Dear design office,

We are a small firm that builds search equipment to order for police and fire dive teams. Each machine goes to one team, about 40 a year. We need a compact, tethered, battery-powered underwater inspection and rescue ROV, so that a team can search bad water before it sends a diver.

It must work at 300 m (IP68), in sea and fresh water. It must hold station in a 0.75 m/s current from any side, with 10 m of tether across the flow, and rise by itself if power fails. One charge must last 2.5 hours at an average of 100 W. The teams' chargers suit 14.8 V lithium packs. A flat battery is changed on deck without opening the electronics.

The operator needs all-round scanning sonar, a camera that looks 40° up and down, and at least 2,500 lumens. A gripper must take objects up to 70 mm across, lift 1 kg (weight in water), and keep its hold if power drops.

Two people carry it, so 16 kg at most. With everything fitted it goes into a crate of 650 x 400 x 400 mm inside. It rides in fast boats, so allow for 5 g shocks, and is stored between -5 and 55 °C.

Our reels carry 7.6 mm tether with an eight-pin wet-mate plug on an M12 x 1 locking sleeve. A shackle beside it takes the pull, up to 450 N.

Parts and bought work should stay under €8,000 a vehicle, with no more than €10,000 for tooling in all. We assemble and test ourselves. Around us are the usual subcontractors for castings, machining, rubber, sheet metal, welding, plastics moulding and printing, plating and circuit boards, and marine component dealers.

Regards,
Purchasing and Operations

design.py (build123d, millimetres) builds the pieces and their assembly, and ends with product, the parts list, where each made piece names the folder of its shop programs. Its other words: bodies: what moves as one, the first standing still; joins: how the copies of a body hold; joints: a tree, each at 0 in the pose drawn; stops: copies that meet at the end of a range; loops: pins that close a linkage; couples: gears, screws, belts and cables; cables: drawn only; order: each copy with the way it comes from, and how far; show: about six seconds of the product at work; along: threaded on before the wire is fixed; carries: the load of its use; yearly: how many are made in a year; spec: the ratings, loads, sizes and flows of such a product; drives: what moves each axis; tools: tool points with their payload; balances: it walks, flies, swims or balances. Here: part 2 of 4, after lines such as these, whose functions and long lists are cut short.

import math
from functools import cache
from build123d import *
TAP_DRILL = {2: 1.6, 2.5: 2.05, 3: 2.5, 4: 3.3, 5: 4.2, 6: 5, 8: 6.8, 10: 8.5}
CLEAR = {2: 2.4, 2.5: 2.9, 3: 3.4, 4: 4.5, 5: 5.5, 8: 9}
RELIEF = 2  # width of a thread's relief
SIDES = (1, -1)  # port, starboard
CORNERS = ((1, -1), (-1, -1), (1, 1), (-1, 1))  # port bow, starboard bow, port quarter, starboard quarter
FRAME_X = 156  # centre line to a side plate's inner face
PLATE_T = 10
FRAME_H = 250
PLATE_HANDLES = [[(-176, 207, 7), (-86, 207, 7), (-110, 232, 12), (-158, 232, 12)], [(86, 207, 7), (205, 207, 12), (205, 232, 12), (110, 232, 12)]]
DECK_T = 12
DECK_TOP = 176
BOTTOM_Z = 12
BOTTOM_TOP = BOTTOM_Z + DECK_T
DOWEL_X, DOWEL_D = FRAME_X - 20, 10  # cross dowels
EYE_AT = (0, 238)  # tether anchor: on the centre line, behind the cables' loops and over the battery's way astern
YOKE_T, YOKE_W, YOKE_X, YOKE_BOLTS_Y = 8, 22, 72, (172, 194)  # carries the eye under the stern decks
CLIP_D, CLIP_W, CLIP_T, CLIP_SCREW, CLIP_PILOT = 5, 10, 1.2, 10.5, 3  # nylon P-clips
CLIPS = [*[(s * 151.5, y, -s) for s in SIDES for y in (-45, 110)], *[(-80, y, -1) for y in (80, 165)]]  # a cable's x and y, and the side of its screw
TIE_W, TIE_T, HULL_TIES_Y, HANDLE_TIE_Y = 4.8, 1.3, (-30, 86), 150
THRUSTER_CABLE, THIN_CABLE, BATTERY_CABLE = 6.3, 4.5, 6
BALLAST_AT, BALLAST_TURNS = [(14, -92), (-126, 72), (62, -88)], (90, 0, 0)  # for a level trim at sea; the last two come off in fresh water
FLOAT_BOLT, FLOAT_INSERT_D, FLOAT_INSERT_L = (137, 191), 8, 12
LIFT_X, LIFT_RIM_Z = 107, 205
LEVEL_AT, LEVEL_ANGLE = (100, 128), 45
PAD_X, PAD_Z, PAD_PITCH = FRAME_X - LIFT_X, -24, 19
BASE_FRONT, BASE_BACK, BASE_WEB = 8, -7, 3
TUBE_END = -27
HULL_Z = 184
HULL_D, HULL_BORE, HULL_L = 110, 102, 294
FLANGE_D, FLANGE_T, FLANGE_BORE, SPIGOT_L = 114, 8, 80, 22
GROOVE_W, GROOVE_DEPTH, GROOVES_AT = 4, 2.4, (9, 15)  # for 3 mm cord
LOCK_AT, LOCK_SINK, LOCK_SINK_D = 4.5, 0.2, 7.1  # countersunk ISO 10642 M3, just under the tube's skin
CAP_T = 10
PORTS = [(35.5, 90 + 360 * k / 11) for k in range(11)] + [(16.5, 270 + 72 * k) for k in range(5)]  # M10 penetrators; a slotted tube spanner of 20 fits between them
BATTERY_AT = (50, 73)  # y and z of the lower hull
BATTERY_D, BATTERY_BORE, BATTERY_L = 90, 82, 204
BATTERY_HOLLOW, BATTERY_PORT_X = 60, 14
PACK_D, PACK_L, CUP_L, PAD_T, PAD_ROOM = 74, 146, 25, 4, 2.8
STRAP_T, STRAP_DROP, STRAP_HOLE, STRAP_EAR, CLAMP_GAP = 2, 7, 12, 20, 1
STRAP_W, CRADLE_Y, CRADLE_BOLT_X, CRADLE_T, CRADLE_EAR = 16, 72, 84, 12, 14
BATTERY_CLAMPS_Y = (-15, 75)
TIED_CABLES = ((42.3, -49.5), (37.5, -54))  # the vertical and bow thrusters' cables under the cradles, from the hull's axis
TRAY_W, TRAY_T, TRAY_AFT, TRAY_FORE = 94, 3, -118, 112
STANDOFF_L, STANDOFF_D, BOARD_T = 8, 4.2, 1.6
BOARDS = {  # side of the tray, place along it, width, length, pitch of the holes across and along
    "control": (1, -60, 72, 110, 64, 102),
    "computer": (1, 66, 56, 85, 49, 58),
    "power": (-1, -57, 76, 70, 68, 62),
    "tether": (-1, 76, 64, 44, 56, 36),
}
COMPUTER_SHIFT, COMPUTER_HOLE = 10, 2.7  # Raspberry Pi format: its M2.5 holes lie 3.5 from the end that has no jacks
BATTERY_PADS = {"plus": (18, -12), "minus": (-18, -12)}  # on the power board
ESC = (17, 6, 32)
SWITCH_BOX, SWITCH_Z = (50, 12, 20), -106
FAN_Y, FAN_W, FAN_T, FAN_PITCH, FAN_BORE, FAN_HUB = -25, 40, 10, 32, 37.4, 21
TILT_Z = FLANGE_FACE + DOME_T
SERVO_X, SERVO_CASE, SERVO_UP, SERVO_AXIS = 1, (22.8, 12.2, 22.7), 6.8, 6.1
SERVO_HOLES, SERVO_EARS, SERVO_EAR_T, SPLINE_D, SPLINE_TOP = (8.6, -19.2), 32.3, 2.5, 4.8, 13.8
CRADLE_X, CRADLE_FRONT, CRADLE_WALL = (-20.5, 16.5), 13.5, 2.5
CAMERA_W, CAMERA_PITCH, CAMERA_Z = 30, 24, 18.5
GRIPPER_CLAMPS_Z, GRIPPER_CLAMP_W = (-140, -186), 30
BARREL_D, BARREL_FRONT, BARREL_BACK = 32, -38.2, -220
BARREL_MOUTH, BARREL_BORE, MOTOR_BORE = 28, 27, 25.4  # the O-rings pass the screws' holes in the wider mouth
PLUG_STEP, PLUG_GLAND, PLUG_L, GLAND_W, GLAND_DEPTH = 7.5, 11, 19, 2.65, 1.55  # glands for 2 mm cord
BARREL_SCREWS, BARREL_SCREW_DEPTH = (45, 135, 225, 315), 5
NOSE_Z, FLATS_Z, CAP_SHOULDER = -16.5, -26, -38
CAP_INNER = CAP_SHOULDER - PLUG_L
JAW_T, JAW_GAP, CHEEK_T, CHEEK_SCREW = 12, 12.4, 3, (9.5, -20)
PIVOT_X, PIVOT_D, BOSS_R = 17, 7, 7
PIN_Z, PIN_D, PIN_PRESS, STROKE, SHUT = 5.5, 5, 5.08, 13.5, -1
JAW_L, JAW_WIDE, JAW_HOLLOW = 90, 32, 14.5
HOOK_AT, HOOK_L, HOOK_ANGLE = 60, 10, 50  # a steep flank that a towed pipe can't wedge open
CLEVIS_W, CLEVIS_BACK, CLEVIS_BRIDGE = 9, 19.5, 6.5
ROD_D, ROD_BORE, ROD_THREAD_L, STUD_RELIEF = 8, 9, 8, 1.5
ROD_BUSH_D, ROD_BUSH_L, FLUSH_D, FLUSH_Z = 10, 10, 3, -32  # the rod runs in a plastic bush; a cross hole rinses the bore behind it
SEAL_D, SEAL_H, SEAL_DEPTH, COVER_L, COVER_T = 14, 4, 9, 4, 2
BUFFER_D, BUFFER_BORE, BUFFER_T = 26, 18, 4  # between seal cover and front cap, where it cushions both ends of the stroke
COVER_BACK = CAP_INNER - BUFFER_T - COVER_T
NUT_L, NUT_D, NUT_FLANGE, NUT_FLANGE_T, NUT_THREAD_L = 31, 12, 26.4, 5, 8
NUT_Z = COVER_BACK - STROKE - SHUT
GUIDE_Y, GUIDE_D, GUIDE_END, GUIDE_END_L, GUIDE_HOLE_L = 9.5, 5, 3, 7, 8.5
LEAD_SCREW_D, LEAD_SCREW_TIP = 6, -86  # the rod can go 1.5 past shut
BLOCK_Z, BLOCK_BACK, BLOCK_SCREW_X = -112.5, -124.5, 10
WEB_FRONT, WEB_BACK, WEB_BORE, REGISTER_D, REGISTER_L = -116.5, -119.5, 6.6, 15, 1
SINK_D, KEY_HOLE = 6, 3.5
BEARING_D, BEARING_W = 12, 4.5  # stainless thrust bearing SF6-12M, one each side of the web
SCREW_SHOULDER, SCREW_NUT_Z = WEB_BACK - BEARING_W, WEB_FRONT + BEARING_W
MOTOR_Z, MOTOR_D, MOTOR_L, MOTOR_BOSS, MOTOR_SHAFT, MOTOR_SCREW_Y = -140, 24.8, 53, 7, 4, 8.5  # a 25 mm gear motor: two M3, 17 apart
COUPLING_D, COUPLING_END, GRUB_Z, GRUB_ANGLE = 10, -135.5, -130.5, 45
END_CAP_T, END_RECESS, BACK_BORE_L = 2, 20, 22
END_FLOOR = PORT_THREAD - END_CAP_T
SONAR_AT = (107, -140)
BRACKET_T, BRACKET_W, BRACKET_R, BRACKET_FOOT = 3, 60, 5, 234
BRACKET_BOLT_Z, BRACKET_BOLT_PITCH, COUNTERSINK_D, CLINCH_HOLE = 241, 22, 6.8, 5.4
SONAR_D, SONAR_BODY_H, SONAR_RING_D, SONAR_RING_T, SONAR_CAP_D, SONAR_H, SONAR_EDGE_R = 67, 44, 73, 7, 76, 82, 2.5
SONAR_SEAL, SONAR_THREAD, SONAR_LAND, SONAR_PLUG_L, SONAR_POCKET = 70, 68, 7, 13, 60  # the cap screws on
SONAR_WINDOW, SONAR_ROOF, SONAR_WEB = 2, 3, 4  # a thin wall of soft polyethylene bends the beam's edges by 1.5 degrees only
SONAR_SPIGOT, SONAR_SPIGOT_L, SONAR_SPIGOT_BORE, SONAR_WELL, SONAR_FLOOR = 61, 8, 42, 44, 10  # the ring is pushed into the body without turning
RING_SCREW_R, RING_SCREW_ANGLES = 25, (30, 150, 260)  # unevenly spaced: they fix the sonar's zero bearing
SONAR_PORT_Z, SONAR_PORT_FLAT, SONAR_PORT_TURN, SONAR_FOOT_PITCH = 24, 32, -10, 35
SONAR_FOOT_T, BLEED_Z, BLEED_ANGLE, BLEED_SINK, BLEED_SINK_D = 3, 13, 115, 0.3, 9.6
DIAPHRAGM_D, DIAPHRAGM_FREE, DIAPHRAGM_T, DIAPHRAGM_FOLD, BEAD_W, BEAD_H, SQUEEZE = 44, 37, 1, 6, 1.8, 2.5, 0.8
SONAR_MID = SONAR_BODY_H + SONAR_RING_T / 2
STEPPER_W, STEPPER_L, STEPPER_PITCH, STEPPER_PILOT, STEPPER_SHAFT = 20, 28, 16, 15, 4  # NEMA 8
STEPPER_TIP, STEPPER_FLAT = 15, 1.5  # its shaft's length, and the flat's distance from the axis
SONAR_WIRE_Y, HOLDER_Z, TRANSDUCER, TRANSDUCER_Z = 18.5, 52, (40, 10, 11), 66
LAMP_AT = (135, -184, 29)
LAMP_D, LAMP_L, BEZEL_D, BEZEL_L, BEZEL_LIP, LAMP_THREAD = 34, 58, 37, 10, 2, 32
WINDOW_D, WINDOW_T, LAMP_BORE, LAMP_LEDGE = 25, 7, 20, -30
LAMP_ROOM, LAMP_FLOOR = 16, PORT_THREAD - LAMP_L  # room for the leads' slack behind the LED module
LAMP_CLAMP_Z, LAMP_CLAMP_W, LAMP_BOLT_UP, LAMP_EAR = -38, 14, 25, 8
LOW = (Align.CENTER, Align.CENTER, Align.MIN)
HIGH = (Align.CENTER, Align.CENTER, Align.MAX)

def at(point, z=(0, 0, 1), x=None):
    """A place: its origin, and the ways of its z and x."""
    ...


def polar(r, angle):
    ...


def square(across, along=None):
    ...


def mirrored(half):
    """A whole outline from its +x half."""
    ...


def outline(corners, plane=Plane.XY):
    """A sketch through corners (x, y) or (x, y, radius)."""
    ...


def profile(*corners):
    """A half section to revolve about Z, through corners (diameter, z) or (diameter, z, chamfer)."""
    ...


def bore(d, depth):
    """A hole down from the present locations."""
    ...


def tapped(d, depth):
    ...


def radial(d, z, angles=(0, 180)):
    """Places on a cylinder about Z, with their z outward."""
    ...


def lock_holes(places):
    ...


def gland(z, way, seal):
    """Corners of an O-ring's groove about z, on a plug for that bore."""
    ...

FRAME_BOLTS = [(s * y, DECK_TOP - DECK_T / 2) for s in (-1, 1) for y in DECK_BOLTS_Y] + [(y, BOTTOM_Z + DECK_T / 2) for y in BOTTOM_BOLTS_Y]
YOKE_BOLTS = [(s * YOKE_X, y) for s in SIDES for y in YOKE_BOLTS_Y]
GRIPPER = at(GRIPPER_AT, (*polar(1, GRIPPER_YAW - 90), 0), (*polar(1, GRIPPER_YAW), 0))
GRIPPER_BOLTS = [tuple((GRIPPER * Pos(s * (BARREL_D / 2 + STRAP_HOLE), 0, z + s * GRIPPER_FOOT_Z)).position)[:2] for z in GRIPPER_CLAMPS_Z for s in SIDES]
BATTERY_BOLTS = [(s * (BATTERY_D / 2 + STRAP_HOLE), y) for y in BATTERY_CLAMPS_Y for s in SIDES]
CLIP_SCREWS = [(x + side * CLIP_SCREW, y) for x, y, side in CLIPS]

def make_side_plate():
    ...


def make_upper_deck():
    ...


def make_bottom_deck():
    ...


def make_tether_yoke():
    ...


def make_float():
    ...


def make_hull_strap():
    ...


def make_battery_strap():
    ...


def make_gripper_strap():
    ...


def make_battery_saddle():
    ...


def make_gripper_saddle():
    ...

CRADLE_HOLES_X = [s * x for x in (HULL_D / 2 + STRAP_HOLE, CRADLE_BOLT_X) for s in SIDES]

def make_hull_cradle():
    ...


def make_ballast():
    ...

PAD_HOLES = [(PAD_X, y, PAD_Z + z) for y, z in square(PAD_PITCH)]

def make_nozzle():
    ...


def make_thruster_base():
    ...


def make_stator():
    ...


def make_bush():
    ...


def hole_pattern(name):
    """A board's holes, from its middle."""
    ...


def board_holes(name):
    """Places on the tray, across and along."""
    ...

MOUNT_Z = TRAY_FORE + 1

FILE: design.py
def make_fan_rotor():
    low, high, tip = 2.4, FAN_T - 0.5, FAN_BORE / 2 - 0.6
    with BuildPart() as rotor:
        with PolarLocations((FAN_HUB / 2 + tip) / 2, 7):
            with Locations(Location((0, 0, (low + high) / 2), (40, 0, 0))):  # flat blades
                Box(tip - FAN_HUB / 2 + 2, 9, 0.8)
        Cylinder(tip, FAN_T, align=LOW, mode=Mode.INTERSECT)
        with Locations((0, 0, low)):
            Cylinder(FAN_HUB / 2, high - low, align=LOW)
    return rotor.part


def make_camera_cradle():
    left, right = CRADLE_X
    with BuildPart() as cradle:
        with Locations(((left + right) / 2, 0, CRADLE_FRONT)):
            Box(right - left, CAMERA_W, CRADLE_WALL, align=LOW)
        for face, thick in ((left, CRADLE_WALL), (right, -4.2)):
            with BuildSketch(Plane.YZ.offset(face)):
                Polygon((-5.5, 0), (5.5, 0), (10, CRADLE_FRONT), (-10, CRADLE_FRONT), align=None)
                Circle(5.5)
            extrude(amount=thick)
        with Locations(*[(x, y, CAMERA_Z) for x, y in square(CAMERA_PITCH)]):
            Cylinder(2.6, CAMERA_Z - CRADLE_FRONT, align=HIGH)
            bore(1.7, CAMERA_Z - CRADLE_FRONT)
        with Locations(at((SERVO_X + SPLINE_TOP, 0, 0), (1, 0, 0))):  # presses onto the servo's 21-tooth spline, which is drawn round
            bore(SPLINE_D - 0.04, 4)
        with Locations(at((right, 0, 0), (1, 0, 0))):
            bore(CLEAR[2], 4)
        with Locations(at((left, 0, 0), (-1, 0, 0))):
            bore(3.1, CRADLE_WALL)
    return cradle.part


def make_servo_case():
    length, width, height = SERVO_CASE
    with BuildPart() as case:
        with Locations((SERVO_AXIS - length / 2, 0, SERVO_UP)):
            Box(length, width, height, align=HIGH)
        with Locations((SERVO_AXIS - length / 2, 0)):
            Box(SERVO_EARS, width, SERVO_EAR_T, align=LOW)
        with Locations(*[(x, 0, SERVO_EAR_T) for x in SERVO_HOLES]):
            bore(2.3, SERVO_EAR_T)
        with Locations((0, 0, SERVO_UP)):
            Cylinder(5.8, 4, align=LOW)
        with Locations((0, 0, SERVO_UP + 4)):
            bore(SPLINE_D + 0.1, 6)
    return case.part


def make_servo_output():
    with BuildPart() as output:
        with Locations((0, 0, SPLINE_TOP)):
            Cylinder(SPLINE_D / 2, 8.9, align=HIGH)
            bore(2, 5)
    return output.part


def make_camera():
    with BuildPart() as camera:
        Box(CAMERA_W, CAMERA_W, BOARD_T, align=LOW)
        with Locations(*square(CAMERA_PITCH)):
            Hole(CLEAR[2] / 2)
        Box(16, 16, 6, align=LOW)
        revolve(profile((0, 6), (12, 6), (12, 10), (15, 10), (15, 15, 0.6), (11, 15), (8, 13.8), (0, 14.4)), Axis.Z)
    return camera.part


def bare_board(name):
    with BuildSketch() as sketch:
        RectangleRounded(*BOARDS[name][2:4], 3)
        with Locations(*hole_pattern(name)):
            Circle((COMPUTER_HOLE if name == "computer" else 3.2) / 2, mode=Mode.SUBTRACT)
    return sketch.sketch


def module(name, *parts):
    """A bought board with its larger parts: x, y, width, length, height."""
    with BuildPart() as board:
        extrude(bare_board(name), BOARD_T)
        for x, y, *size in parts:
            with Locations((x, y, BOARD_T)):
                Box(*size, align=LOW)
    return board.part


def make_control_board():
    with BuildPart() as board:
        extrude(bare_board("control"), BOARD_T)
    return board.part


def make_power_board():
    with BuildPart() as board:
        extrude(bare_board("power"), BOARD_T)
        with Locations(*BATTERY_PADS.values()):  # the battery's leads are soldered here
            Hole(4.4 / 2)
    return board.part


def make_computer():
    return module("computer", (0, 12, 15, 15, 7), (-11, -32, 16, 21, 13.5), (11, -34, 15, 17, 15), (24.5, COMPUTER_SHIFT, 5, 50, 8.5), (0, 36, 20, 4, 5))


def make_tether_interface():
    return module("tether", (14, 4, 21, 16, 13.5), (-18, -8, 10, 8, 10), (-8, 8, 12, 12, 3))


def make_speed_controller():
    with BuildPart() as esc:
        Box(*ESC)
        fillet(esc.edges().filter_by(Axis.Z), 1.5)
    return esc.part


def block(*size):
    with BuildPart() as box:
        Box(*size, align=LOW)
    return box.part


def make_power_switch():
    return block(SWITCH_BOX[0], SWITCH_BOX[2], SWITCH_BOX[1])


def make_attitude_sensor():
    return block(20, 12, 4)


def make_leak_probe():
    return block(10, 6, 3)


# ---- Gripper

CARTRIDGE_D = BARREL_BORE - 0.1
ROD_RUN = ROD_D - 0.05
ROD_FRONT, ROD_BACK = PIN_Z - CLEVIS_BACK + CLEVIS_BRIDGE, NUT_Z - ROD_THREAD_L


CAP_SCREWS_Z = (CAP_SHOULDER - LOCK_AT, BARREL_BACK + LOCK_AT)
BARREL_LOCKS = [place for z in CAP_SCREWS_Z for place in radial(BARREL_D, z, BARREL_SCREWS)]
FRONT_CAP_LOCKS, END_CAP_LOCKS = (radial(BARREL_MOUTH - 0.1, z, BARREL_SCREWS) for z in (CAP_SCREWS_Z[0], LOCK_AT))
FLUSH_HOLES = radial(BARREL_D, FLUSH_Z)


def barrel_plug(z, way):
    """Corners of a cap's spigot from its shoulder at z: the screws' step, the gland and a lead-in. It is pushed in without turning."""
    step = z + way * PLUG_STEP
    return [(BARREL_MOUTH - 0.1, z), (BARREL_MOUTH - 0.1, step, 0.3), (CARTRIDGE_D, step), *gland(z + way * PLUG_GLAND, way, BARREL_BORE), (CARTRIDGE_D, z + way * PLUG_L, 0.6)]


def barrel_mouth(z, way):
    return [(BARREL_MOUTH, z, 0.3), (BARREL_MOUTH, z + way * PLUG_STEP), (BARREL_BORE, z + way * (PLUG_STEP + 1.5))]


def make_gripper_barrel():
    with BuildPart() as barrel:
        revolve(profile((BARREL_D, BARREL_BACK, 0.3), (BARREL_D, BARREL_FRONT, 0.3), *barrel_mouth(BARREL_FRONT, -1), (BARREL_BORE, MOTOR_Z), (MOTOR_BORE, MOTOR_Z),
                        (MOTOR_BORE, BARREL_BACK + BACK_BORE_L), (BARREL_BORE, BARREL_BACK + BACK_BORE_L - 1), *reversed(barrel_mouth(BARREL_BACK, 1))), Axis.Z)
        lock_holes(BARREL_LOCKS)
    return barrel.part


def make_gripper_front_cap():
    with BuildPart() as cap:
        revolve(profile((ROD_BUSH_D, NOSE_Z, 0.3), (BARREL_D, NOSE_Z, 0.5), (BARREL_D, CAP_SHOULDER, 0.3), *barrel_plug(CAP_SHOULDER, -1), (SEAL_D, CAP_INNER, 0.5),
                        (SEAL_D, CAP_INNER + SEAL_DEPTH), (ROD_BORE, CAP_INNER + SEAL_DEPTH), (ROD_BORE, NOSE_Z - ROD_BUSH_L), (ROD_BUSH_D, NOSE_Z - ROD_BUSH_L)), Axis.Z)
        with Locations(*[(0, s * (JAW_GAP + BARREL_D) / 2, FLATS_Z) for s in SIDES]):  # the cheeks' flats
            Box(BARREL_D, BARREL_D, NOSE_Z - FLATS_Z, align=LOW, mode=Mode.SUBTRACT)
        with Locations(*[at((s * CHEEK_SCREW[0], JAW_GAP / 2, CHEEK_SCREW[1]), (0, 1, 0)) for s in SIDES]):
            bore(3, JAW_GAP)
        with Locations(*[at((0, s * GUIDE_Y, CAP_INNER), (0, 0, -1)) for s in SIDES]):
            bore(GUIDE_END, GUIDE_HOLE_L - COVER_T)
        with Locations(*FRONT_CAP_LOCKS):
            tapped(3, BARREL_SCREW_DEPTH)
        with Locations(*FLUSH_HOLES):
            bore(FLUSH_D, BARREL_D / 2)
    return cap.part


def make_gripper_end_cap():
    with BuildPart() as cap:
        revolve(profile((10, -END_CAP_T, 0.4), (BARREL_D, -END_CAP_T, 0.5), (BARREL_D, 0, 0.3), *barrel_plug(0, 1), (END_RECESS, PLUG_L, 0.5), (END_RECESS, END_FLOOR), (10, END_FLOOR)), Axis.Z)
        with Locations(*END_CAP_LOCKS):
            tapped(3, BARREL_SCREW_DEPTH)
    return cap.part


def make_rod_seal():
    r, out = ROD_RUN, SEAL_D
    with BuildPart() as seal:
        revolve(profile((r + 0.4, 0), (out - 0.4, 0), (out + 0.4, 0.85 * SEAL_H), (out - 0.8, SEAL_H), (12.2, SEAL_H), (11, 0.55 * SEAL_H), (9.8, SEAL_H), (r + 0.8, SEAL_H), (r - 0.4, 0.85 * SEAL_H)), Axis.Z)
    return seal.part


def make_seal_cover():
    """It backs the rod's seal, and slides in the cap: the nut presses it on the buffer at the open end, and the guide rods' shoulders do when the jaws grip."""
    seat, tip = SEAL_D - 0.1, BUFFER_T + COVER_L
    with BuildPart() as cover:
        revolve(profile((ROD_D, tip, 0.3), (seat, tip, 0.4), (seat, 0), (NUT_FLANGE, 0), (NUT_FLANGE, -COVER_T), (ROD_D, -COVER_T)), Axis.Z)
        with Locations(*[(0, s * GUIDE_Y) for s in SIDES]):
            Hole(GUIDE_END / 2 + 0.1)
    return cover.part


def make_buffer():
    """Cast polyurethane sheet of 90 Shore A, within 0.1 of its thickness; the guide rods pass its two notches."""
    with BuildPart() as buffer:
        with BuildSketch():
            Circle(BUFFER_D / 2)
            Circle(BUFFER_BORE / 2, mode=Mode.SUBTRACT)
            SlotCenterToCenter(2 * GUIDE_Y, GUIDE_END, rotation=90, mode=Mode.SUBTRACT)
        extrude(amount=BUFFER_T)
    return buffer.part


def make_push_rod():
    shoulder = PIN_Z - CLEVIS_BACK
    with BuildPart() as rod:
        revolve(profile((0, ROD_FRONT), (5, ROD_FRONT, 0.5), (5, shoulder + STUD_RELIEF), (3.9, shoulder + STUD_RELIEF), (3.9, shoulder), (ROD_RUN, shoulder, 0.6),
                        (ROD_RUN, NUT_Z), (ROD_D, NUT_Z), (ROD_D, ROD_BACK, 0.8), (0, ROD_BACK)), Axis.Z)
    return rod.part


def make_drive_nut():
    back, room = -NUT_L, TAP_DRILL[8]
    with BuildPart() as nut:
        revolve(profile((ROD_D, 0), (NUT_D, 0, 0.4), (NUT_D, back + NUT_FLANGE_T), (NUT_FLANGE, back + NUT_FLANGE_T, 0.3), (NUT_FLANGE, back, 0.3), (LEAD_SCREW_D, back),
                        (LEAD_SCREW_D, back + NUT_THREAD_L - 0.2), (room, back + NUT_THREAD_L), (room, -ROD_THREAD_L - 1.5), (ROD_D, -ROD_THREAD_L - 1.5)), Axis.Z)
        with Locations(*[(0, s * GUIDE_Y) for s in SIDES]):
            Hole((GUIDE_D + 0.2) / 2)
    return nut.part


GUIDE_L = COVER_BACK - BLOCK_Z


def make_guide_rod():
    """Its back spigot is pressed into the bearing block; the front one slides in the cap, so that the whole drive bears on the buffer."""
    half, run, press = GUIDE_L / 2, GUIDE_END - 0.1, GUIDE_END + 0.02
    front, back = half + BUFFER_T + GUIDE_END_L, -half - GUIDE_END_L
    with BuildPart() as guide:
        revolve(profile((0, front), (run, front, 0.3), (run, half), (GUIDE_D, half), (GUIDE_D, -half), (press, -half), (press, back, 0.3), (0, back)), Axis.Z)
    return guide.part


GRUB = Rot(0, 0, GRUB_ANGLE) * at((0, 0, GRUB_Z), (1, 0, 0))
COUPLING_DEPTH = 9


def make_lead_screw():
    with BuildPart() as screw:
        revolve(profile((0, LEAD_SCREW_TIP), (LEAD_SCREW_D, LEAD_SCREW_TIP, 0.7), (LEAD_SCREW_D, SCREW_SHOULDER), (COUPLING_D, SCREW_SHOULDER, 0.3),
                        (COUPLING_D, COUPLING_END, 0.3), (MOTOR_SHAFT + 0.02, COUPLING_END, 0.3), (MOTOR_SHAFT + 0.02, COUPLING_END + COUPLING_DEPTH), (0, COUPLING_END + COUPLING_DEPTH)), Axis.Z)
        with Locations(GRUB * Pos(0, 0, COUPLING_D / 2)):
            bore(3, COUPLING_D / 2)
    return screw.part


def make_bearing_block():
    seat, floor = BEARING_D + 0.1, BLOCK_BACK + REGISTER_L + 0.2
    with BuildPart() as housing:
        revolve(profile((seat, BLOCK_Z, 0.3), (CARTRIDGE_D, BLOCK_Z, 0.4), (CARTRIDGE_D, BLOCK_BACK, 0.4), (REGISTER_D, BLOCK_BACK, 0.3), (REGISTER_D, floor), (seat, floor),
                        (seat, WEB_BACK), (WEB_BORE, WEB_BACK), (WEB_BORE, WEB_FRONT), (seat, WEB_FRONT)), Axis.Z)
        with Locations(*[(s * BLOCK_SCREW_X, 0, BLOCK_Z) for s in SIDES]):
            Hole(CLEAR[2.5] / 2)
        with Locations(*[(0, s * GUIDE_Y, BLOCK_Z) for s in SIDES]):
            bore(GUIDE_END, GUIDE_HOLE_L)
    return housing.part


MOUNT_BORE, MOUNT_PILOT, MOUNT_FRONT, MOUNT_FLOOR, MOUNT_THREAD = 12.4, MOTOR_BOSS + 0.1, BLOCK_BACK + REGISTER_L, 4, 6


def make_motor_mount():
    spigot, floor = REGISTER_D - 0.04, MOTOR_Z + MOUNT_FLOOR
    with BuildPart() as mount:
        revolve(profile((MOUNT_BORE, MOUNT_FRONT), (spigot, MOUNT_FRONT, 0.3), (spigot, BLOCK_BACK), (CARTRIDGE_D, BLOCK_BACK, 0.4), (CARTRIDGE_D, MOTOR_Z),
                        (MOUNT_PILOT, MOTOR_Z, 0.3), (MOUNT_PILOT, floor), (MOUNT_BORE, floor)), Axis.Z)
        with Locations(*[(s * BLOCK_SCREW_X, 0, BLOCK_BACK) for s in SIDES]):
            tapped(2.5, MOUNT_THREAD)
        with Locations(*[(0, s * MOTOR_SCREW_Y, MOUNT_FRONT) for s in SIDES]):
            CounterBoreHole(CLEAR[3] / 2, SINK_D / 2, MOUNT_FRONT - floor, MOUNT_FRONT - MOTOR_Z)
        with Locations(GRUB * Pos(0, 0, CARTRIDGE_D / 2)):  # the key reaches the coupling's set screw here
            bore(KEY_HOLE, CARTRIDGE_D / 2)
    return mount.part


def make_gear_motor():
    with BuildPart() as motor:
        revolve(profile((MOTOR_SHAFT + 0.1, 2), (MOTOR_BOSS, 2), (MOTOR_BOSS, 0), (MOTOR_D, 0, 0.4), (MOTOR_D, -21), (MOTOR_D - 0.8, -21), (MOTOR_D - 0.8, 3 - MOTOR_L, 1), (9, 3 - MOTOR_L), (9, -MOTOR_L),
                        (0, -MOTOR_L), (0, -8), (MOTOR_SHAFT + 0.1, -8)), Axis.Z)
        with Locations(*[(0, s * MOTOR_SCREW_Y) for s in SIDES]):
            bore(3, 6)
    return motor.part


def make_gear_motor_shaft():
    with BuildPart() as shaft:
        revolve(profile((0, 12), (MOTOR_SHAFT, 12, 0.3), (MOTOR_SHAFT, -7.9), (0, -7.9)), Axis.Z)
        with Locations((MOTOR_SHAFT / 2 - 0.5, 0, 3)):
            Box(1, MOTOR_SHAFT, 9, align=(Align.MIN, Align.CENTER, Align.MIN), mode=Mode.SUBTRACT)
    return shaft.part


def make_shaft_washer():
    """A thrust bearing's turning washer with its cage of balls; the housing washer lies under it, on z = 0."""
    with BuildPart() as ring:
        revolve(profile((LEAD_SCREW_D, BEARING_W), (BEARING_D - 0.2, BEARING_W), (BEARING_D - 0.2, 3.2), (11, 3.2), (11, 1.3), (7, 1.3), (7, 3.2), (LEAD_SCREW_D, 3.2)), Axis.Z)
    return ring.part


def make_housing_washer():
    with BuildPart() as ring:
        revolve(profile((LEAD_SCREW_D + 0.2, 0), (BEARING_D, 0, 0.2), (BEARING_D, 1.3), (LEAD_SCREW_D + 0.2, 1.3)), Axis.Z)
    return ring.part


CHEEK_HOLES = {CLEAR[3]: [(s * CHEEK_SCREW[0], CHEEK_SCREW[1]) for s in SIDES], CLEAR[4]: [(s * PIVOT_X, 0) for s in SIDES]}


def make_cheek():
    notch = CLEVIS_W / 2 + 0.7
    with BuildPart() as cheek:
        extrude(outline(mirrored([(14.5, FLATS_Z + 0.3, 2), (PIVOT_X + BOSS_R + 2.5, BOSS_R - 0.5, 6), (notch + 5, BOSS_R - 0.5, 3), (notch, -4, 6), (notch, NOSE_Z - 1, 2)])), CHEEK_T, dir=(0, 0, 1))
        for d, places in CHEEK_HOLES.items():
            with Locations(*places):
                Hole(d / 2)
    return cheek.part


CLEVIS_H = JAW_GAP + 2 * CHEEK_T


def make_clevis():
    with BuildPart() as clevis:
        with BuildSketch():
            Circle(CLEVIS_W / 2)
            Rectangle(CLEVIS_W, CLEVIS_BACK, align=(Align.CENTER, Align.MAX))
        extrude(amount=CLEVIS_H / 2, both=True)
        with Locations((0, CLEVIS_BRIDGE - CLEVIS_BACK)):
            Box(2 * CLEVIS_W, 2 * CLEVIS_BACK, JAW_GAP, align=(Align.CENTER, Align.MIN, Align.CENTER), mode=Mode.SUBTRACT)
        Hole(PIN_D / 2)
        with Locations(at((0, -CLEVIS_BACK, 0), (0, -1, 0))):
            bore(5, CLEVIS_BRIDGE)
    return clevis.part


SLOT_ANGLE = 180 - math.degrees(math.atan2(PIN_Z, PIVOT_X))
LEVER_SHUT, LEVER_OPEN = (math.hypot(PIVOT_X, PIN_Z + SHUT + rod) for rod in (0, STROKE))
SLOT_ENDS = [polar(LEVER_SHUT - 0.4, SLOT_ANGLE), polar(LEVER_OPEN + 0.6, SLOT_ANGLE)]  # the pin stays off the end while the buffer gives
ARM_END, ARM_END_R = polar(LEVER_OPEN + 0.3, SLOT_ANGLE), 5.6
JAW_LAP = [(-8.4, -12), (-2.4, 10.8, 4.5), (-21, 25), (-42, 25), (-42, -12)]  # half the thickness goes here, where the jaws cross


def make_jaw():
    """The pivot is the origin, and the tip points to +y."""
    shut = math.atan2(PIN_Z, PIVOT_X) - math.atan2(PIN_Z + SHUT, PIVOT_X)
    pad = [((y * math.sin(shut) - PIVOT_X) / math.cos(shut), y) for y in (JAW_L - 8, JAW_L)]  # the tips meet flat when shut
    heel, root, throat = polar(BOSS_R, -20), (-13.5, 14), (JAW_HOLLOW - PIVOT_X - 1, HOOK_AT)
    hook = tuple(Vector(throat) + Vector(polar(HOOK_L, 90 + HOOK_ANGLE)))[:2]
    front, back = (tuple(Vector(ARM_END) + Vector(polar(ARM_END_R, a)))[:2] for a in (100, SLOT_ANGLE + 90))
    with BuildPart() as jaw:
        with BuildSketch() as plan:
            with BuildLine():
                ThreePointArc(heel, (JAW_WIDE - PIVOT_X, 36), (pad[1][0] + 4, JAW_L))
                Polyline((pad[1][0] + 4, JAW_L), pad[1], pad[0], hook, throat)
                ThreePointArc(throat, (JAW_HOLLOW - PIVOT_X, 50), root)
                Polyline(root, front, back, polar(ARM_END_R, SLOT_ANGLE + 90), heel)
            make_face()
            Circle(BOSS_R)
            with Locations(ARM_END):
                Circle(ARM_END_R)
            for corner in (root, throat):
                fillet(plan.vertices().sort_by_distance((*corner, 0))[0], 4)
            SlotArc(Edge.make_three_point_arc((1.5, 17), (6.2, 34), (5.6, 51)), 7.5, mode=Mode.SUBTRACT)
            SlotArc(Edge.make_line(*SLOT_ENDS), PIN_D + 0.2, mode=Mode.SUBTRACT)
            Circle(PIVOT_D / 2, mode=Mode.SUBTRACT)
        extrude(amount=JAW_T / 2, both=True)
        extrude(outline(JAW_LAP, Plane.XY.offset(-0.1)), JAW_T, dir=(0, 0, 1), mode=Mode.SUBTRACT)
    return jaw.part


def make_clevis_pin():
    """It slides through the clevis and the jaws; its last end in is knurled, and pressed."""
    run, step = PIN_D - 0.02, CLEVIS_H - CHEEK_T
    with BuildPart() as pin:
        revolve(profile((0, 0), (run, 0, 0.4), (run, step - 0.3), (PIN_PRESS, step + 0.1), (PIN_PRESS, CLEVIS_H, 0.4), (0, CLEVIS_H)), Axis.Z)
    return pin.part


def make_pivot_sleeve():
    with BuildPart() as pivot:
        revolve(profile((4, JAW_GAP / 2), (PIVOT_D - 0.1, JAW_GAP / 2, 0.3), (PIVOT_D - 0.1, -JAW_GAP / 2, 0.3), (4, -JAW_GAP / 2)), Axis.Z)
    return pivot.part


# ---- Sonar

SONAR_LEDGE = SONAR_BODY_H - SONAR_SPIGOT_L
RING_SCREWS = [polar(RING_SCREW_R, angle) for angle in RING_SCREW_ANGLES]
SONAR_PORT = Rot(0, 0, SONAR_PORT_TURN) * at((0, SONAR_PORT_FLAT, SONAR_PORT_Z), (0, 1, 0))
BLEED = radial(SONAR_D, BLEED_Z, [BLEED_ANGLE])[0]
SONAR_FOOT_THREAD, RING_THREAD, SONAR_SPOT_D = 7, 8, 18
BEAD_GROOVE_D, BEAD_GROOVE_W = DIAPHRAGM_D - BEAD_W, 2.5
BRACKET_SCREWS = square(SONAR_FOOT_PITCH)
FOOT_SCREWS = [polar(28, angle) for angle in (0, 90, 180, 270)]
BRACKET_X, BRACKET_DROP = FRAME_X - SONAR_AT[0], FRAME_H + BRACKET_T - BRACKET_FOOT
BRACKET_HOLES = [(BRACKET_X, s * BRACKET_BOLT_PITCH / 2, BRACKET_BOLT_Z - FRAME_H - BRACKET_T) for s in SIDES]


def make_sonar_bracket():
    t = BRACKET_T
    with BuildPart() as bracket:
        side = [(0, 0), (0, -t), (BRACKET_X - t, -t, BRACKET_R), (BRACKET_X - t, -BRACKET_DROP), (BRACKET_X, -BRACKET_DROP), (BRACKET_X, 0, BRACKET_R + t)]
        extrude(outline(side, Plane.XZ), BRACKET_W / 2, both=True)
        Cylinder(BRACKET_W / 2, t, align=HIGH)
        bore(DIAPHRAGM_FREE, t)
        with Locations(*[at((x, y, -t), (0, 0, -1)) for x, y in BRACKET_SCREWS]):
            CounterSinkHole(CLEAR[3] / 2, COUNTERSINK_D / 2, t, 90)
        with Locations(*[at(p, (1, 0, 0)) for p in BRACKET_HOLES]):
            bore(CLINCH_HOLE, t)
    return bracket.part


def make_sonar_body():
    """The head is filled with 135 cm3 of castor oil through its open foot, upside down and under vacuum; the last air leaves by the bleed screw."""
    rim, foot = SONAR_BODY_H - 0.2, SONAR_FOOT_T
    seat = [(DIAPHRAGM_FREE, foot + SQUEEZE * DIAPHRAGM_T, 0.3), (BEAD_GROOVE_D, foot + SQUEEZE * DIAPHRAGM_T), (BEAD_GROOVE_D, foot)]
    with BuildPart() as body:
        revolve(profile(*seat, (SONAR_D, foot, 0.3), (SONAR_D, rim, 0.3), (SONAR_SPIGOT, rim, 0.8), (SONAR_SPIGOT, SONAR_LEDGE), (SONAR_WELL, SONAR_LEDGE),
                        (SONAR_WELL, SONAR_FLOOR), (DIAPHRAGM_FREE, SONAR_FLOOR)), Axis.Z)
        with BuildSketch(Plane.XY.offset(foot)):  # the groove of the diaphragm's bead
            Circle((BEAD_GROOVE_D + BEAD_GROOVE_W) / 2)
            Circle((BEAD_GROOVE_D - BEAD_GROOVE_W) / 2, mode=Mode.SUBTRACT)
        extrude(amount=SQUEEZE * BEAD_H, mode=Mode.SUBTRACT)
        with Locations(*[at((x, y, foot), (0, 0, -1)) for x, y in BRACKET_SCREWS + FOOT_SCREWS]):
            tapped(3, SONAR_FOOT_THREAD)
        with Locations(*[(x, y, SONAR_LEDGE) for x, y in RING_SCREWS]):
            tapped(3, RING_THREAD)
        with Locations(SONAR_PORT):
            Cylinder(SONAR_SPOT_D / 2, 5, align=LOW, mode=Mode.SUBTRACT)
            bore(10, SONAR_PORT_FLAT - SONAR_WELL / 2 + 1)
        with Locations(BLEED):
            CounterSinkHole(4 / 2, BLEED_SINK_D / 2, (SONAR_D - SONAR_WELL) / 2 + 1, 90)
    return body.part


def make_sonar_foot():
    """It clamps the diaphragm's bead, whether the sonar is on its bracket or not."""
    with BuildPart() as foot:
        Cylinder(SONAR_D / 2, SONAR_FOOT_T, align=LOW)
        Hole(DIAPHRAGM_FREE / 2)
        with Locations(*BRACKET_SCREWS):
            Hole(CLEAR[3] / 2)
        with Locations(*[at((x, y, 0), (0, 0, -1)) for x, y in FOOT_SCREWS]):
            CounterSinkHole(CLEAR[3] / 2, LOCK_SINK_D / 2, SONAR_FOOT_T, 90)
    return foot.part


def make_sonar_diaphragm():
    """Drawn free, in mid stroke: the foot squeezes its bead by a fifth. It rolls 5.5 either way, which is 4 cm3: enough for -10 to 65 C and the depth."""
    t, r = DIAPHRAGM_T, DIAPHRAGM_FOLD / 2
    rim, bead, fold = DIAPHRAGM_D / 2, DIAPHRAGM_D / 2 - BEAD_W, DIAPHRAGM_FREE / 2 - r - 0.5
    with BuildPart() as diaphragm:
        with BuildSketch(Plane.XZ):
            with BuildLine():
                Polyline((fold + r - t, t), (fold + r - t, 0), (rim, 0), (rim, BEAD_H), (bead, BEAD_H), (bead, t), (fold + r, t))
                CenterArc((fold, t), r, 0, 180)
                Polyline((fold - r, t), (0, t), (0, 0), (fold - r + t, 0), (fold - r + t, t))
                CenterArc((fold, t), r - t, 0, 180)
            make_face()
        revolve(axis=Axis.Z)
    return diaphragm.part


SONAR_RING_HOLES = {CLEAR[2]: square(STEPPER_PITCH), 5: [polar(SONAR_WIRE_Y, angle) for angle in (0, 90, 270)]}  # the wires pass one, and oil and air the others


def make_sonar_ring():
    top, web, seal, relief = SONAR_RING_T / 2, SONAR_WEB / 2, SONAR_SEAL - 0.1, SONAR_THREAD - 1.5
    land, tip, foot = top + SONAR_LAND, top + SONAR_PLUG_L, -top - SONAR_SPIGOT_L
    plug = [(seal, top), *gland(top + SONAR_LAND / 2, 1, SONAR_SEAL), (seal, land, 0.3), (relief, land), (relief, land + RELIEF), (SONAR_THREAD, land + RELIEF), (SONAR_THREAD, tip, 0.6)]
    spigot = [(SONAR_SPIGOT - 0.1, foot, 0.6), *gland(-top - SONAR_SPIGOT_L / 2, 1, SONAR_SPIGOT), (SONAR_SPIGOT - 0.1, -top)]
    pockets = [(SONAR_POCKET, tip, 0.5), (SONAR_POCKET, web), (STEPPER_PILOT + 0.05, web), (STEPPER_PILOT + 0.05, -web, 0.3), (SONAR_SPIGOT_BORE, -web), (SONAR_SPIGOT_BORE, foot, 0.5)]
    with BuildPart() as ring:
        revolve(profile(*spigot, (SONAR_RING_D, -top, 0.4), (SONAR_RING_D, top, 0.4), *plug, *pockets), Axis.Z)
        for d, places in {**SONAR_RING_HOLES, CLEAR[3]: RING_SCREWS}.items():
            with Locations(*places):
                Hole(d / 2)
    return ring.part


SONAR_CAP_H = SONAR_H - SONAR_BODY_H - SONAR_RING_T
CAP_THREAD = (SONAR_LAND + 0.5, SONAR_PLUG_L + 1.5)


def make_sonar_cap():
    (start, end), window, roof = CAP_THREAD, SONAR_CAP_D - 2 * SONAR_WINDOW, SONAR_CAP_H - SONAR_ROOF
    with BuildPart() as cap:
        revolve(profile((0, SONAR_CAP_H), (SONAR_CAP_D, SONAR_CAP_H), (SONAR_CAP_D, 0, 0.5), (SONAR_SEAL, 0, 0.5), (SONAR_SEAL, start), (SONAR_THREAD, start), (SONAR_THREAD, end),
                        (window, end), (window, roof), (0, roof)), Axis.Z)
        fillet(cap.edges().group_by(Axis.Z)[-1], SONAR_EDGE_R)
    return cap.part


def make_stepper():
    with BuildPart() as motor:
        Box(STEPPER_W, STEPPER_W, STEPPER_L, align=HIGH)
        chamfer(motor.edges().filter_by(Axis.Z), 1)
        Cylinder(STEPPER_PILOT / 2, 1.5, align=LOW)
        with Locations((0, 0, 1.5)):
            bore(STEPPER_SHAFT + 0.1, 20)
        with Locations(*square(STEPPER_PITCH)):
            bore(2, 4.5)
    return motor.part

def make_stepper_shaft():
    with BuildPart() as shaft:
        revolve(profile((0, STEPPER_TIP), (STEPPER_SHAFT, STEPPER_TIP, 0.3), (STEPPER_SHAFT, -18.4), (0, -18.4)), Axis.Z)
        with Locations((STEPPER_FLAT, 0, STEPPER_TIP)):
            Box(1, STEPPER_SHAFT, 10, align=(Align.MIN, Align.CENTER, Align.MAX), mode=Mode.SUBTRACT)
    return shaft.part


HOLDER_R, HOME_X, STEPPER_Z = 7.5, 12, SONAR_MID - SONAR_WEB / 2


def make_transducer_holder():
    with BuildPart() as holder:
        with Locations((0, 0, HOLDER_Z)):
            Cylinder(HOLDER_R, TRANSDUCER_Z - HOLDER_Z, align=LOW)
            Box(HOME_X + 3, 6, 3, align=(Align.MAX, Align.CENTER, Align.MIN))  # carries the home magnet
        with Locations((0, 0, TRANSDUCER_Z)):
            Box(TRANSDUCER[0], 14, 2.5, align=HIGH)
        with Locations((0, TRANSDUCER[1] / 2, TRANSDUCER_Z)):
            Box(TRANSDUCER[0], 2, TRANSDUCER[2] - 2, align=(Align.CENTER, Align.MIN, Align.MIN))
        with BuildSketch(Plane.XY.offset(HOLDER_Z)):  # keyed by the shaft's flat, and glued down on its tip
            Circle(STEPPER_SHAFT / 2 + 0.05)
            with Locations((STEPPER_FLAT + 0.05, 0)):
                Rectangle(1, STEPPER_SHAFT, align=(Align.MIN, Align.CENTER), mode=Mode.SUBTRACT)
        extrude(amount=STEPPER_Z + STEPPER_TIP - HOLDER_Z, mode=Mode.SUBTRACT)
        with Locations(at((-HOME_X, 0, HOLDER_Z), (0, 0, -1))):
            bore(3.1, 2)
    return holder.part


def make_transducer():
    return block(*TRANSDUCER)


def make_home_sensor():
    return block(4, 4, 1.5)


def make_sonar_board():
    """It rides on the stepper's back, with its parts downward."""
    with BuildPart() as board:
        Cylinder(20, 2.5, align=HIGH)
        with Locations((-11, 0, -2.5), (8, -9, -2.5), (8, 9, -2.5)):
            Box(9, 9, 2, align=HIGH)
    return board.part


# ---- Lamps

WINDOW_BACK = -BEZEL_LIP - WINDOW_T
LAMP_FRONT, LAMP_SHOULDER, LAMP_GLAND = -BEZEL_LIP - 0.3, -BEZEL_L - 0.3, -BEZEL_LIP - 2.3


def make_lamp_body():
    seat, root = WINDOW_D + 0.1, WINDOW_D + 2 * GLAND_DEPTH
    with BuildPart() as body:
        revolve(profile((LAMP_THREAD, LAMP_FRONT, 0.6), (LAMP_THREAD, LAMP_SHOULDER + RELIEF), (LAMP_THREAD - 1.5, LAMP_SHOULDER + RELIEF), (LAMP_THREAD - 1.5, LAMP_SHOULDER),
                        (LAMP_D, LAMP_SHOULDER, 0.3), (LAMP_D, -LAMP_L, 2), (10, -LAMP_L, 0.4), (10, LAMP_FLOOR), (LAMP_ROOM, LAMP_FLOOR), (LAMP_ROOM, LAMP_LEDGE), (LAMP_BORE, LAMP_LEDGE),
                        (LAMP_BORE, WINDOW_BACK), (seat, WINDOW_BACK), (seat, LAMP_GLAND - GLAND_W), (root, LAMP_GLAND - GLAND_W), (root, LAMP_GLAND), (seat, LAMP_GLAND), (seat, LAMP_FRONT, 0.4)), Axis.Z)
    return body.part


def make_lamp_bezel():
    with BuildPart() as bezel:
        revolve(profile((LAMP_BORE + 2, 0, 1), (BEZEL_D, 0, 1), (BEZEL_D, -BEZEL_L, 0.5), (LAMP_THREAD, -BEZEL_L), (LAMP_THREAD, -BEZEL_LIP - RELIEF), (LAMP_THREAD + 0.4, -BEZEL_LIP - RELIEF),
                        (LAMP_THREAD + 0.4, -BEZEL_LIP), (LAMP_BORE + 2, -BEZEL_LIP)), Axis.Z)
    return bezel.part


def make_lamp_window():
    with BuildPart() as window:
        revolve(profile((0, -BEZEL_LIP), (WINDOW_D, -BEZEL_LIP, 0.3), (WINDOW_D, WINDOW_BACK, 0.5), (0, WINDOW_BACK)), Axis.Z)
    return window.part


def make_led_module():
    d, front = LAMP_BORE - 0.1, WINDOW_BACK - 0.3
    with BuildPart() as led:
        revolve(profile((0, front - 7), (6, front - 8), (d - 1.5, front), (d, front), (d, LAMP_LEDGE, 0.5), (0, LAMP_LEDGE)), Axis.Z)
    return led.part


def make_lamp_clamp():
    """Its foot is toward +x; one bolt shuts the slit, holds it to the side plate and sets the lamp's tilt."""
    with BuildPart() as clamp:
        Cylinder(LAMP_D / 2 + 3, LAMP_CLAMP_W)
        with BuildSketch(Plane.YZ.offset(-LAMP_EAR)):
            with Locations((LAMP_BOLT_UP - 5, 0)):
                SlotCenterToCenter(10, LAMP_CLAMP_W - 1)
        extrude(amount=LAMP_EAR + FRAME_X - LAMP_AT[0])
        Hole(LAMP_D / 2)
        Box(2, 2 * LAMP_D, LAMP_CLAMP_W, align=(Align.CENTER, Align.MIN, Align.CENTER), mode=Mode.SUBTRACT)
        with Locations(at((0, LAMP_BOLT_UP, 0), (1, 0, 0))):
            Hole(CLEAR[5] / 2)
    return clamp.part


# ---- Standard parts

BUTTON_HEAD = {2.5: (4.7, 1.4, 1.5), 3: (5.7, 1.65, 2), 4: (7.6, 2.2, 2.5), 5: (9.5, 2.75, 3)}  # diameter, height, key
CAP_HEAD = {2: (3.8, 2, 1.5), 2.5: (4.5, 2.5, 2), 3: (5.5, 3, 2.5), 5: (8.5, 5, 4)}
NUTS = {5: (8, 4.7), 6: (10, 3), 8: (13, 6.8), 10: (14, 5)}  # across flats, height


def screw(d, length, head, top, key):
    """head: corners from the shank up; top: where the socket begins."""
    with BuildPart() as bolt:
        revolve(profile((0, -length), (d, -length, 0.12 * d), *head, (0, top)), Axis.Z)
        with BuildSketch(Plane.XY.offset(top)):
            RegularPolygon(key / 2, 6, major_radius=False)
        extrude(amount=-0.55 * key, mode=Mode.SUBTRACT)
    return bolt.part


@cache
def make_button_screw(d, length):
    across, high, key = BUTTON_HEAD[d]
    return screw(d, length, [(d, 0), (across, 0), (across, 0.15 * high), (0.8 * across, 0.65 * high), (1.3 * key, high)], high, key)


@cache
def make_cap_screw(d, length):
    across, high, key = CAP_HEAD[d]
    return screw(d, length, [(d, 0), (across, 0), (across, high, 0.1 * d)], high, key)


@cache
def make_countersunk_screw(d, length):
    return screw(d, length, [(d, -0.62 * d), (2.24 * d, 0)], 0, (d + 1) / 2)


@cache
def make_set_screw(d, length):
    return screw(d, length, [(d, 0)], 0, d / 2)


@cache
def make_tapping_screw(d, length):
    across, high = 1.9 * d, 0.83 * d
    with BuildPart() as bolt:
        revolve(profile((0, -length), (0.2 * d, -length), (d, 0.8 * d - length), (d, 0), (across, 0), (across, 0.55 * high), (0.65 * across, high), (0, high)), Axis.Z)
        with Locations((0, 0, high), Location((0, 0, high), (0, 0, 90))):
            Box(d, 0.22 * d, high, mode=Mode.SUBTRACT)
    return bolt.part


@cache
def make_nut(d, collar=0):
    """collar: the height of a lock nut's nylon ring."""
    flats, high = NUTS[d]
    with BuildPart() as nut:
        with BuildSketch():
            RegularPolygon(flats / 2, 6, major_radius=False)
        extrude(amount=high)
        Cylinder(0.46 * flats, high + collar, align=LOW)
        Hole(d / 2)
    return nut.part


@cache
def make_sleeve(inside, outside, low, high):
    """Washers, inserts and standoffs."""
    with BuildPart() as sleeve:
        revolve(profile((inside, low), (outside, low), (outside, high), (inside, high)), Axis.Z)
    return sleeve.part


def make_clinch_nut():
    with BuildPart() as nut:
        revolve(profile((4, -0.9), (CLINCH_HOLE, -0.9), (CLINCH_HOLE, 0), (7.9, 0), (7.9, 2), (4, 2)), Axis.Z)
    return nut.part


@cache
def make_pin(d, length):
    with BuildPart() as pin:
        revolve(profile((0, 0), (d, 0, 0.1 * d), (d, length, 0.1 * d), (0, length)), Axis.Z)
    return pin.part


@cache
def make_o_ring(inside, cord):
    with BuildPart() as ring:
        Torus((inside + cord) / 2, cord / 2)
    return ring.part


def make_cross_dowel():
    with BuildPart() as dowel:
        revolve(profile((0, -DECK_T / 2), (DOWEL_D, -DECK_T / 2, 0.5), (DOWEL_D, DECK_T / 2, 0.5), (0, DECK_T / 2)), Axis.Z)
        Cylinder(5 / 2, DOWEL_D, rotation=(0, 90, 0), mode=Mode.SUBTRACT)
        with Locations((0, 0, DECK_T / 2)):
            Box(DOWEL_D, 1.5, 3, mode=Mode.SUBTRACT)
    return dowel.part


EYE_L, HANDLE_RAIL = 23, FRAME_H - PLATE_HANDLES[1][2][1]


def make_p_clip():
    """The cable runs along y, and the screw is at +x."""
    r, bend, end = (CLIP_D + CLIP_T) / 2, 1 + CLIP_T / 2, CLIP_SCREW + CLIP_W / 2
    loop, leg = r + CLIP_T / 2, 1.5 * CLIP_T + 0.2
    fall = math.degrees(math.asin((loop - leg - bend) / (r + bend)))
    knee = polar(r + bend, fall)[0]
    with BuildPart() as clip:
        with BuildLine(Plane.XZ) as path:
            Line((end, CLIP_T / 2), (0, CLIP_T / 2))
            CenterArc((0, loop), r, -90, -270 - fall)
            CenterArc((knee, leg + bend), bend, 180 - fall, 90 + fall)
            Line((knee, leg), (end, leg))
        with BuildSketch(Plane(origin=(end, 0, CLIP_T / 2), x_dir=(0, 1, 0), z_dir=(-1, 0, 0))):
            Rectangle(CLIP_W, CLIP_T)
        sweep(path=path.line)
        with Locations((CLIP_SCREW, 0)):
            Hole(4.4 / 2)
        fillet(clip.edges().filter_by(Axis.Z).group_by(Axis.X)[-1], 0.4 * CLIP_W)
    return clip.part


def cable_tie(bundle, head):
    """Drawn shut round that section; head: where its ratchet sits under it."""
    with BuildPart() as tie:
        with BuildSketch():
            add(bundle)
            offset(amount=TIE_T)
            add(bundle, mode=Mode.SUBTRACT)
        extrude(amount=TIE_W / 2, both=True)
        with Locations(head):
            Box(6, 5.5, 7.5, align=(Align.CENTER, Align.MAX, Align.CENTER))
    return tie.part


def make_hull_tie():
    r = THRUSTER_CABLE / 2 + 0.2
    (x0, y0), (x1, y1) = TIED_CABLES
    with BuildSketch() as bundle:
        Circle(HULL_D / 2)
        add(outline(mirrored([(x1 + 0.4 * r, y1 - r, r), (x0 + 0.9 * r, y0 - 0.55 * r, r), polar(HULL_D / 2, -11), (HULL_D / 4, 0)])))
    return cable_tie(bundle.sketch, (0, y1 - r - 0.2))


def make_handle_tie():
    """Round the port stern handle and the sonar's cable; the origin is the middle of the rail's inner face."""
    r, half = THIN_CABLE / 2 + 0.2, HANDLE_RAIL / 2
    return cable_tie(outline([(PLATE_T, -half), (PLATE_T, half), (0, half), (-2.2 * r, 0, r), (0, -half)]), (PLATE_T / 2, -half - 0.2))


def make_eye_bolt():
    with BuildPart() as eye:
        revolve(profile((0, -EYE_L), (8, -EYE_L, 0.8), (8, 0), (20, 0), (20, 2.7), (6, 6), (0, 6)), Axis.Z)
        with Locations(Location((0, 0, 18), (90, 0, 0))):
            Torus(14, 4)
    return eye.part


# ---- Places

UP, DOWN, FORE, AFT = (0, 0, 1), (0, 0, -1), (0, -1, 0), (0, 1, 0)
FLIP = Rot(180, 0, 0)
DECK_Z, DECK_UNDER = DECK_TOP - DECK_T / 2, DECK_TOP - DECK_T
LEVEL_Z = DECK_UNDER - PAD_X
NOSE_WAY = polar(1, LEVEL_ANGLE)
LIFTERS = [at((s * LIFT_X, 0, LIFT_RIM_Z), UP, (s, 0, 0)) for s in SIDES]
PUSHERS = [at((i * LEVEL_AT[0], j * LEVEL_AT[1], LEVEL_Z), (-i * NOSE_WAY[0], j * NOSE_WAY[1], 0), UP) * Pos(0, 0, -PAD_Z) for i, j in CORNERS]
THRUSTERS = LIFTERS + PUSHERS
THRUSTER_NAMES = ["port vertical", "starboard vertical", "port bow", "starboard bow", "port stern", "starboard stern"]
LEAD_TURNS = [Rot(0, 0, a) for a in (180, 0, 0, 180, 0, 180)]  # each stator's cable leaves by the nearer notch
HULL = at((0, 0, HULL_Z), FORE, (1, 0, 0))
HULL_ENDS = [HULL * Pos(0, 0, HULL_L / 2), HULL * Rot(0, 180, 0) * Pos(0, 0, HULL_L / 2)]  # bow, stern
DOME, REAR_CAP = (end * Pos(0, 0, FLANGE_T) for end in HULL_ENDS)
HULL_PORTS = [REAR_CAP * Pos(*polar(*port), CAP_T) for port in PORTS]
VENT_PORT, SWITCH_PORT, TETHER_PORT, GRIPPER_PORT, DEPTH_PORT, SONAR_CABLE_PORT = 0, 1, 10, 13, 14, 15  # what a hand works lies on top, with a finger's room below it
CABLE_PORTS = [k for k in range(len(PORTS)) if k not in (TETHER_PORT, SWITCH_PORT, VENT_PORT, DEPTH_PORT)]
BATTERY = at((0, *BATTERY_AT), FORE, (1, 0, 0))
BATTERY_ENDS = [BATTERY * Pos(0, 0, BATTERY_L / 2), BATTERY * Rot(0, 180, 0) * Pos(0, 0, BATTERY_L / 2)]
BATTERY_PORTS = [end * Pos(s * BATTERY_PORT_X, 0, CAP_T) for end in BATTERY_ENDS for s in SIDES]
PACK = BATTERY * Pos(0, 0, -PAD_ROOM / 2)
HULL_CLAMPS = [at((0, s * CRADLE_Y, HULL_Z), FORE, (1, 0, 0)) for s in (-1, 1)]
BATTERY_CLAMPS = [at((0, y, BATTERY_AT[1]), FORE, (1, 0, 0)) for y in BATTERY_CLAMPS_Y]
GRIPPER_CLAMPS = [GRIPPER * Pos(0, 0, z) for z in GRIPPER_CLAMPS_Z]
TRAY = HULL * Rot(90, 0, 0)
TILT = HULL * Pos(0, 0, TILT_Z)
SERVO = TILT * at((SERVO_X, 0, 0), (1, 0, 0), (0, 0, 1))
FAN = HULL * Pos(0, FAN_Y, MOUNT_Z - FAN_T)
SONAR = Pos(*SONAR_AT, FRAME_H + BRACKET_T)
STEPPER = SONAR * Pos(0, 0, STEPPER_Z)
LAMPS = [at((s * LAMP_AT[0], *LAMP_AT[1:]), FORE, (1, 0, 0)) for s in SIDES]
LAMP_CLAMPS = [lamp * Pos(0, 0, LAMP_CLAMP_Z) * Rot(0, a, 0) for lamp, a in zip(LAMPS, (0, 180))]
THRUST_SEATS = [GRIPPER * Pos(0, 0, WEB_FRONT), GRIPPER * Pos(0, 0, WEB_BACK) * FLIP]
JAW_SIDES = [GRIPPER, GRIPPER * Rot(0, 0, 180)]
GLANDS = [(-GROOVES_AT[k] - GROOVE_W / 2) for k in range(2)]
LOCKS = [end * place for ends, d in ((HULL_ENDS, HULL_D), (BATTERY_ENDS, BATTERY_D)) for end in ends for place in radial(d, -LOCK_AT)]
SUNK = Pos(0, 0, -LOCK_SINK)
EYE = at((*EYE_AT, DECK_UNDER - YOKE_T), DOWN, AFT)
EAR_TOP = STRAP_T - STRAP_DROP


def on_tray(side, x, z, height=0):
    """A place on the tray's upper (1) or lower (-1) face, with its y along the hull."""
    return HULL * at((x, side * (TRAY_T / 2 + height), z), (0, side, 0), (-side, 0, 0))


def board_place(name):
    return on_tray(BOARDS[name][0], 0, BOARDS[name][1], STANDOFF_L - TRAY_T)


def outboard(side, y, z):
    """A place on a side plate's outer face."""
    return at((side * (FRAME_X + PLATE_T), y, z), (side, 0, 0))


BOARD_POSTS = [(BOARDS[name][0], x, z) for name in BOARDS if name != "computer" for x, z in board_holes(name)]
COMPUTER_POSTS = [(1, x, z) for x, z in board_holes("computer")]
SHORT_PENETRATORS = [GRIPPER * Pos(0, 0, BARREL_BACK - END_CAP_T) * FLIP, SONAR * SONAR_PORT, *[lamp * Pos(0, 0, -LAMP_L) * FLIP for lamp in LAMPS]]
SADDLE_BOLTS = [(clamp, s * (d / 2 + STRAP_HOLE)) for clamps, d in ((BATTERY_CLAMPS, BATTERY_D), (GRIPPER_CLAMPS, BARREL_D)) for clamp in clamps for s in SIDES]
HANDLE_Z = FRAME_H - HANDLE_RAIL / 2
LAMP_EARS = [clamp * at((-LAMP_EAR, LAMP_BOLT_UP, 0), (-1, 0, 0)) for clamp in LAMP_CLAMPS]

if __name__ == "__main__":
    def each(piece, places):
        return [place * piece for place in places]

    def in_thrusters(piece, *spots):
        return [unit * spot * piece for unit in THRUSTERS for spot in spots or [Pos()]]

    assembly = Compound(children=[
        *each(make_side_plate(), [at((x, 0, 0), (1, 0, 0), AFT) for x in (FRAME_X, -FRAME_X - PLATE_T)]),  # Side plate
        *each(make_upper_deck(), [Pos(0, 0, DECK_Z) * Rot(*turn) for turn in ((180, 0, 0), (0, 0, 180), (0, 0, 0), (0, 180, 0))]),  # Upper deck
        Pos(0, 0, BOTTOM_Z + DECK_T / 2) * make_bottom_deck(),  # Bottom deck-1
        *each(make_cross_dowel(), [Pos(s * DOWEL_X, y, z) for s in SIDES for y, z in FRAME_BOLTS]),  # Cross dowel
        *each(make_button_screw(5, 40), [outboard(s, y, z) for s in SIDES for y, z in FRAME_BOLTS]),  # Frame screw, thread lock
        Pos(0, 0, DECK_TOP) * make_float(),  # Float-1
        *each(make_sleeve(5, FLOAT_INSERT_D, 0, FLOAT_INSERT_L), [Pos(i * FLOAT_BOLT[0], j * FLOAT_BOLT[1], DECK_TOP) for i, j in CORNERS]),  # Float insert
        *each(make_button_screw(5, 20), [at((i * FLOAT_BOLT[0], j * FLOAT_BOLT[1], DECK_UNDER), DOWN) for i, j in CORNERS]),  # Float screw, thread lock
        *each(make_ballast(), [Pos(x, y, BOTTOM_TOP) * Rot(0, 0, turn) for (x, y), turn in zip(BALLAST_AT, BALLAST_TURNS)]),  # Ballast
        *each(make_button_screw(5, 20), [at((x, y, BOTTOM_Z), DOWN) for x, y in BALLAST_AT]),  # Ballast screw, nylon patch
        Pos(0, 0, DECK_UNDER - YOKE_T) * make_tether_yoke(),  # Tether yoke-1
        *each(make_button_screw(5, 20), [Pos(x, y, DECK_TOP) for x, y in YOKE_BOLTS]),  # Yoke screw, thread lock
        EYE * make_eye_bolt(),  # Tether eye-1
        Pos(*EYE_AT, DECK_UNDER) * make_sleeve(8.4, 16, 0, 1.6),  # Eye washer-1
        Pos(*EYE_AT, DECK_UNDER + 1.6) * make_nut(8, 2.4),  # Eye nut-1
        *each(make_p_clip(), [at((x, y, BOTTOM_TOP), UP, (side, 0, 0)) for x, y, side in CLIPS]),  # Cable clip
        *each(make_tapping_screw(3.9, 13), [Pos(x, y, BOTTOM_TOP + 2 * CLIP_T + 0.2) for x, y in CLIP_SCREWS]),  # Clip screw
        *each(make_hull_tie(), [HULL * Pos(0, 0, -y) for y in HULL_TIES_Y]),  # Hull cable tie
        at((FRAME_X, HANDLE_TIE_Y, HANDLE_Z), FORE, (1, 0, 0)) * make_handle_tie(),  # Handle cable tie-1
        *each(make_hull_cradle(), HULL_CLAMPS),  # Hull cradle
        *each(make_hull_strap(), HULL_CLAMPS),  # Hull strap
        *each(make_button_screw(5, 25), [clamp * at((x, y, 0), (0, 1, 0)) for clamp in HULL_CLAMPS for x, y in zip(CRADLE_HOLES_X, (EAR_TOP, EAR_TOP, DECK_TOP - HULL_Z, DECK_TOP - HULL_Z))]),  # Cradle screw, thread lock
        *each(make_battery_saddle(), BATTERY_CLAMPS),  # Battery saddle
        *each(make_battery_strap(), BATTERY_CLAMPS),  # Battery strap
        *each(make_gripper_saddle(), GRIPPER_CLAMPS),  # Gripper saddle
        *each(make_gripper_strap(), GRIPPER_CLAMPS),  # Gripper strap
        *each(make_button_screw(5, 16), [clamp * at((x, EAR_TOP, 0), (0, 1, 0)) for clamp, x in SADDLE_BOLTS]),  # Strap screw, nylon patch
        *each(make_button_screw(5, 25), [at((x, y, BOTTOM_Z), DOWN) for x, y in BATTERY_BOLTS + GRIPPER_BOLTS]),  # Saddle screw, nylon patch
        *in_thrusters(make_nozzle()),  # Nozzle
        *in_thrusters(make_sleeve(3, 4, -5, 0), *[at(p, (1, 0, 0)) for p in PAD_HOLES]),  # Pad insert
        *each(make_thruster_base(), [unit * turn for unit, turn in zip(THRUSTERS, LEAD_TURNS)]),  # Thruster base
        *in_thrusters(make_bush(), Pos(0, 0, BASE_FRONT), Pos(0, 0, TUBE_END) * FLIP),  # Thruster bush
        *each(make_stator(), [unit * turn for unit, turn in zip(THRUSTERS, LEAD_TURNS)]),  # Thruster stator
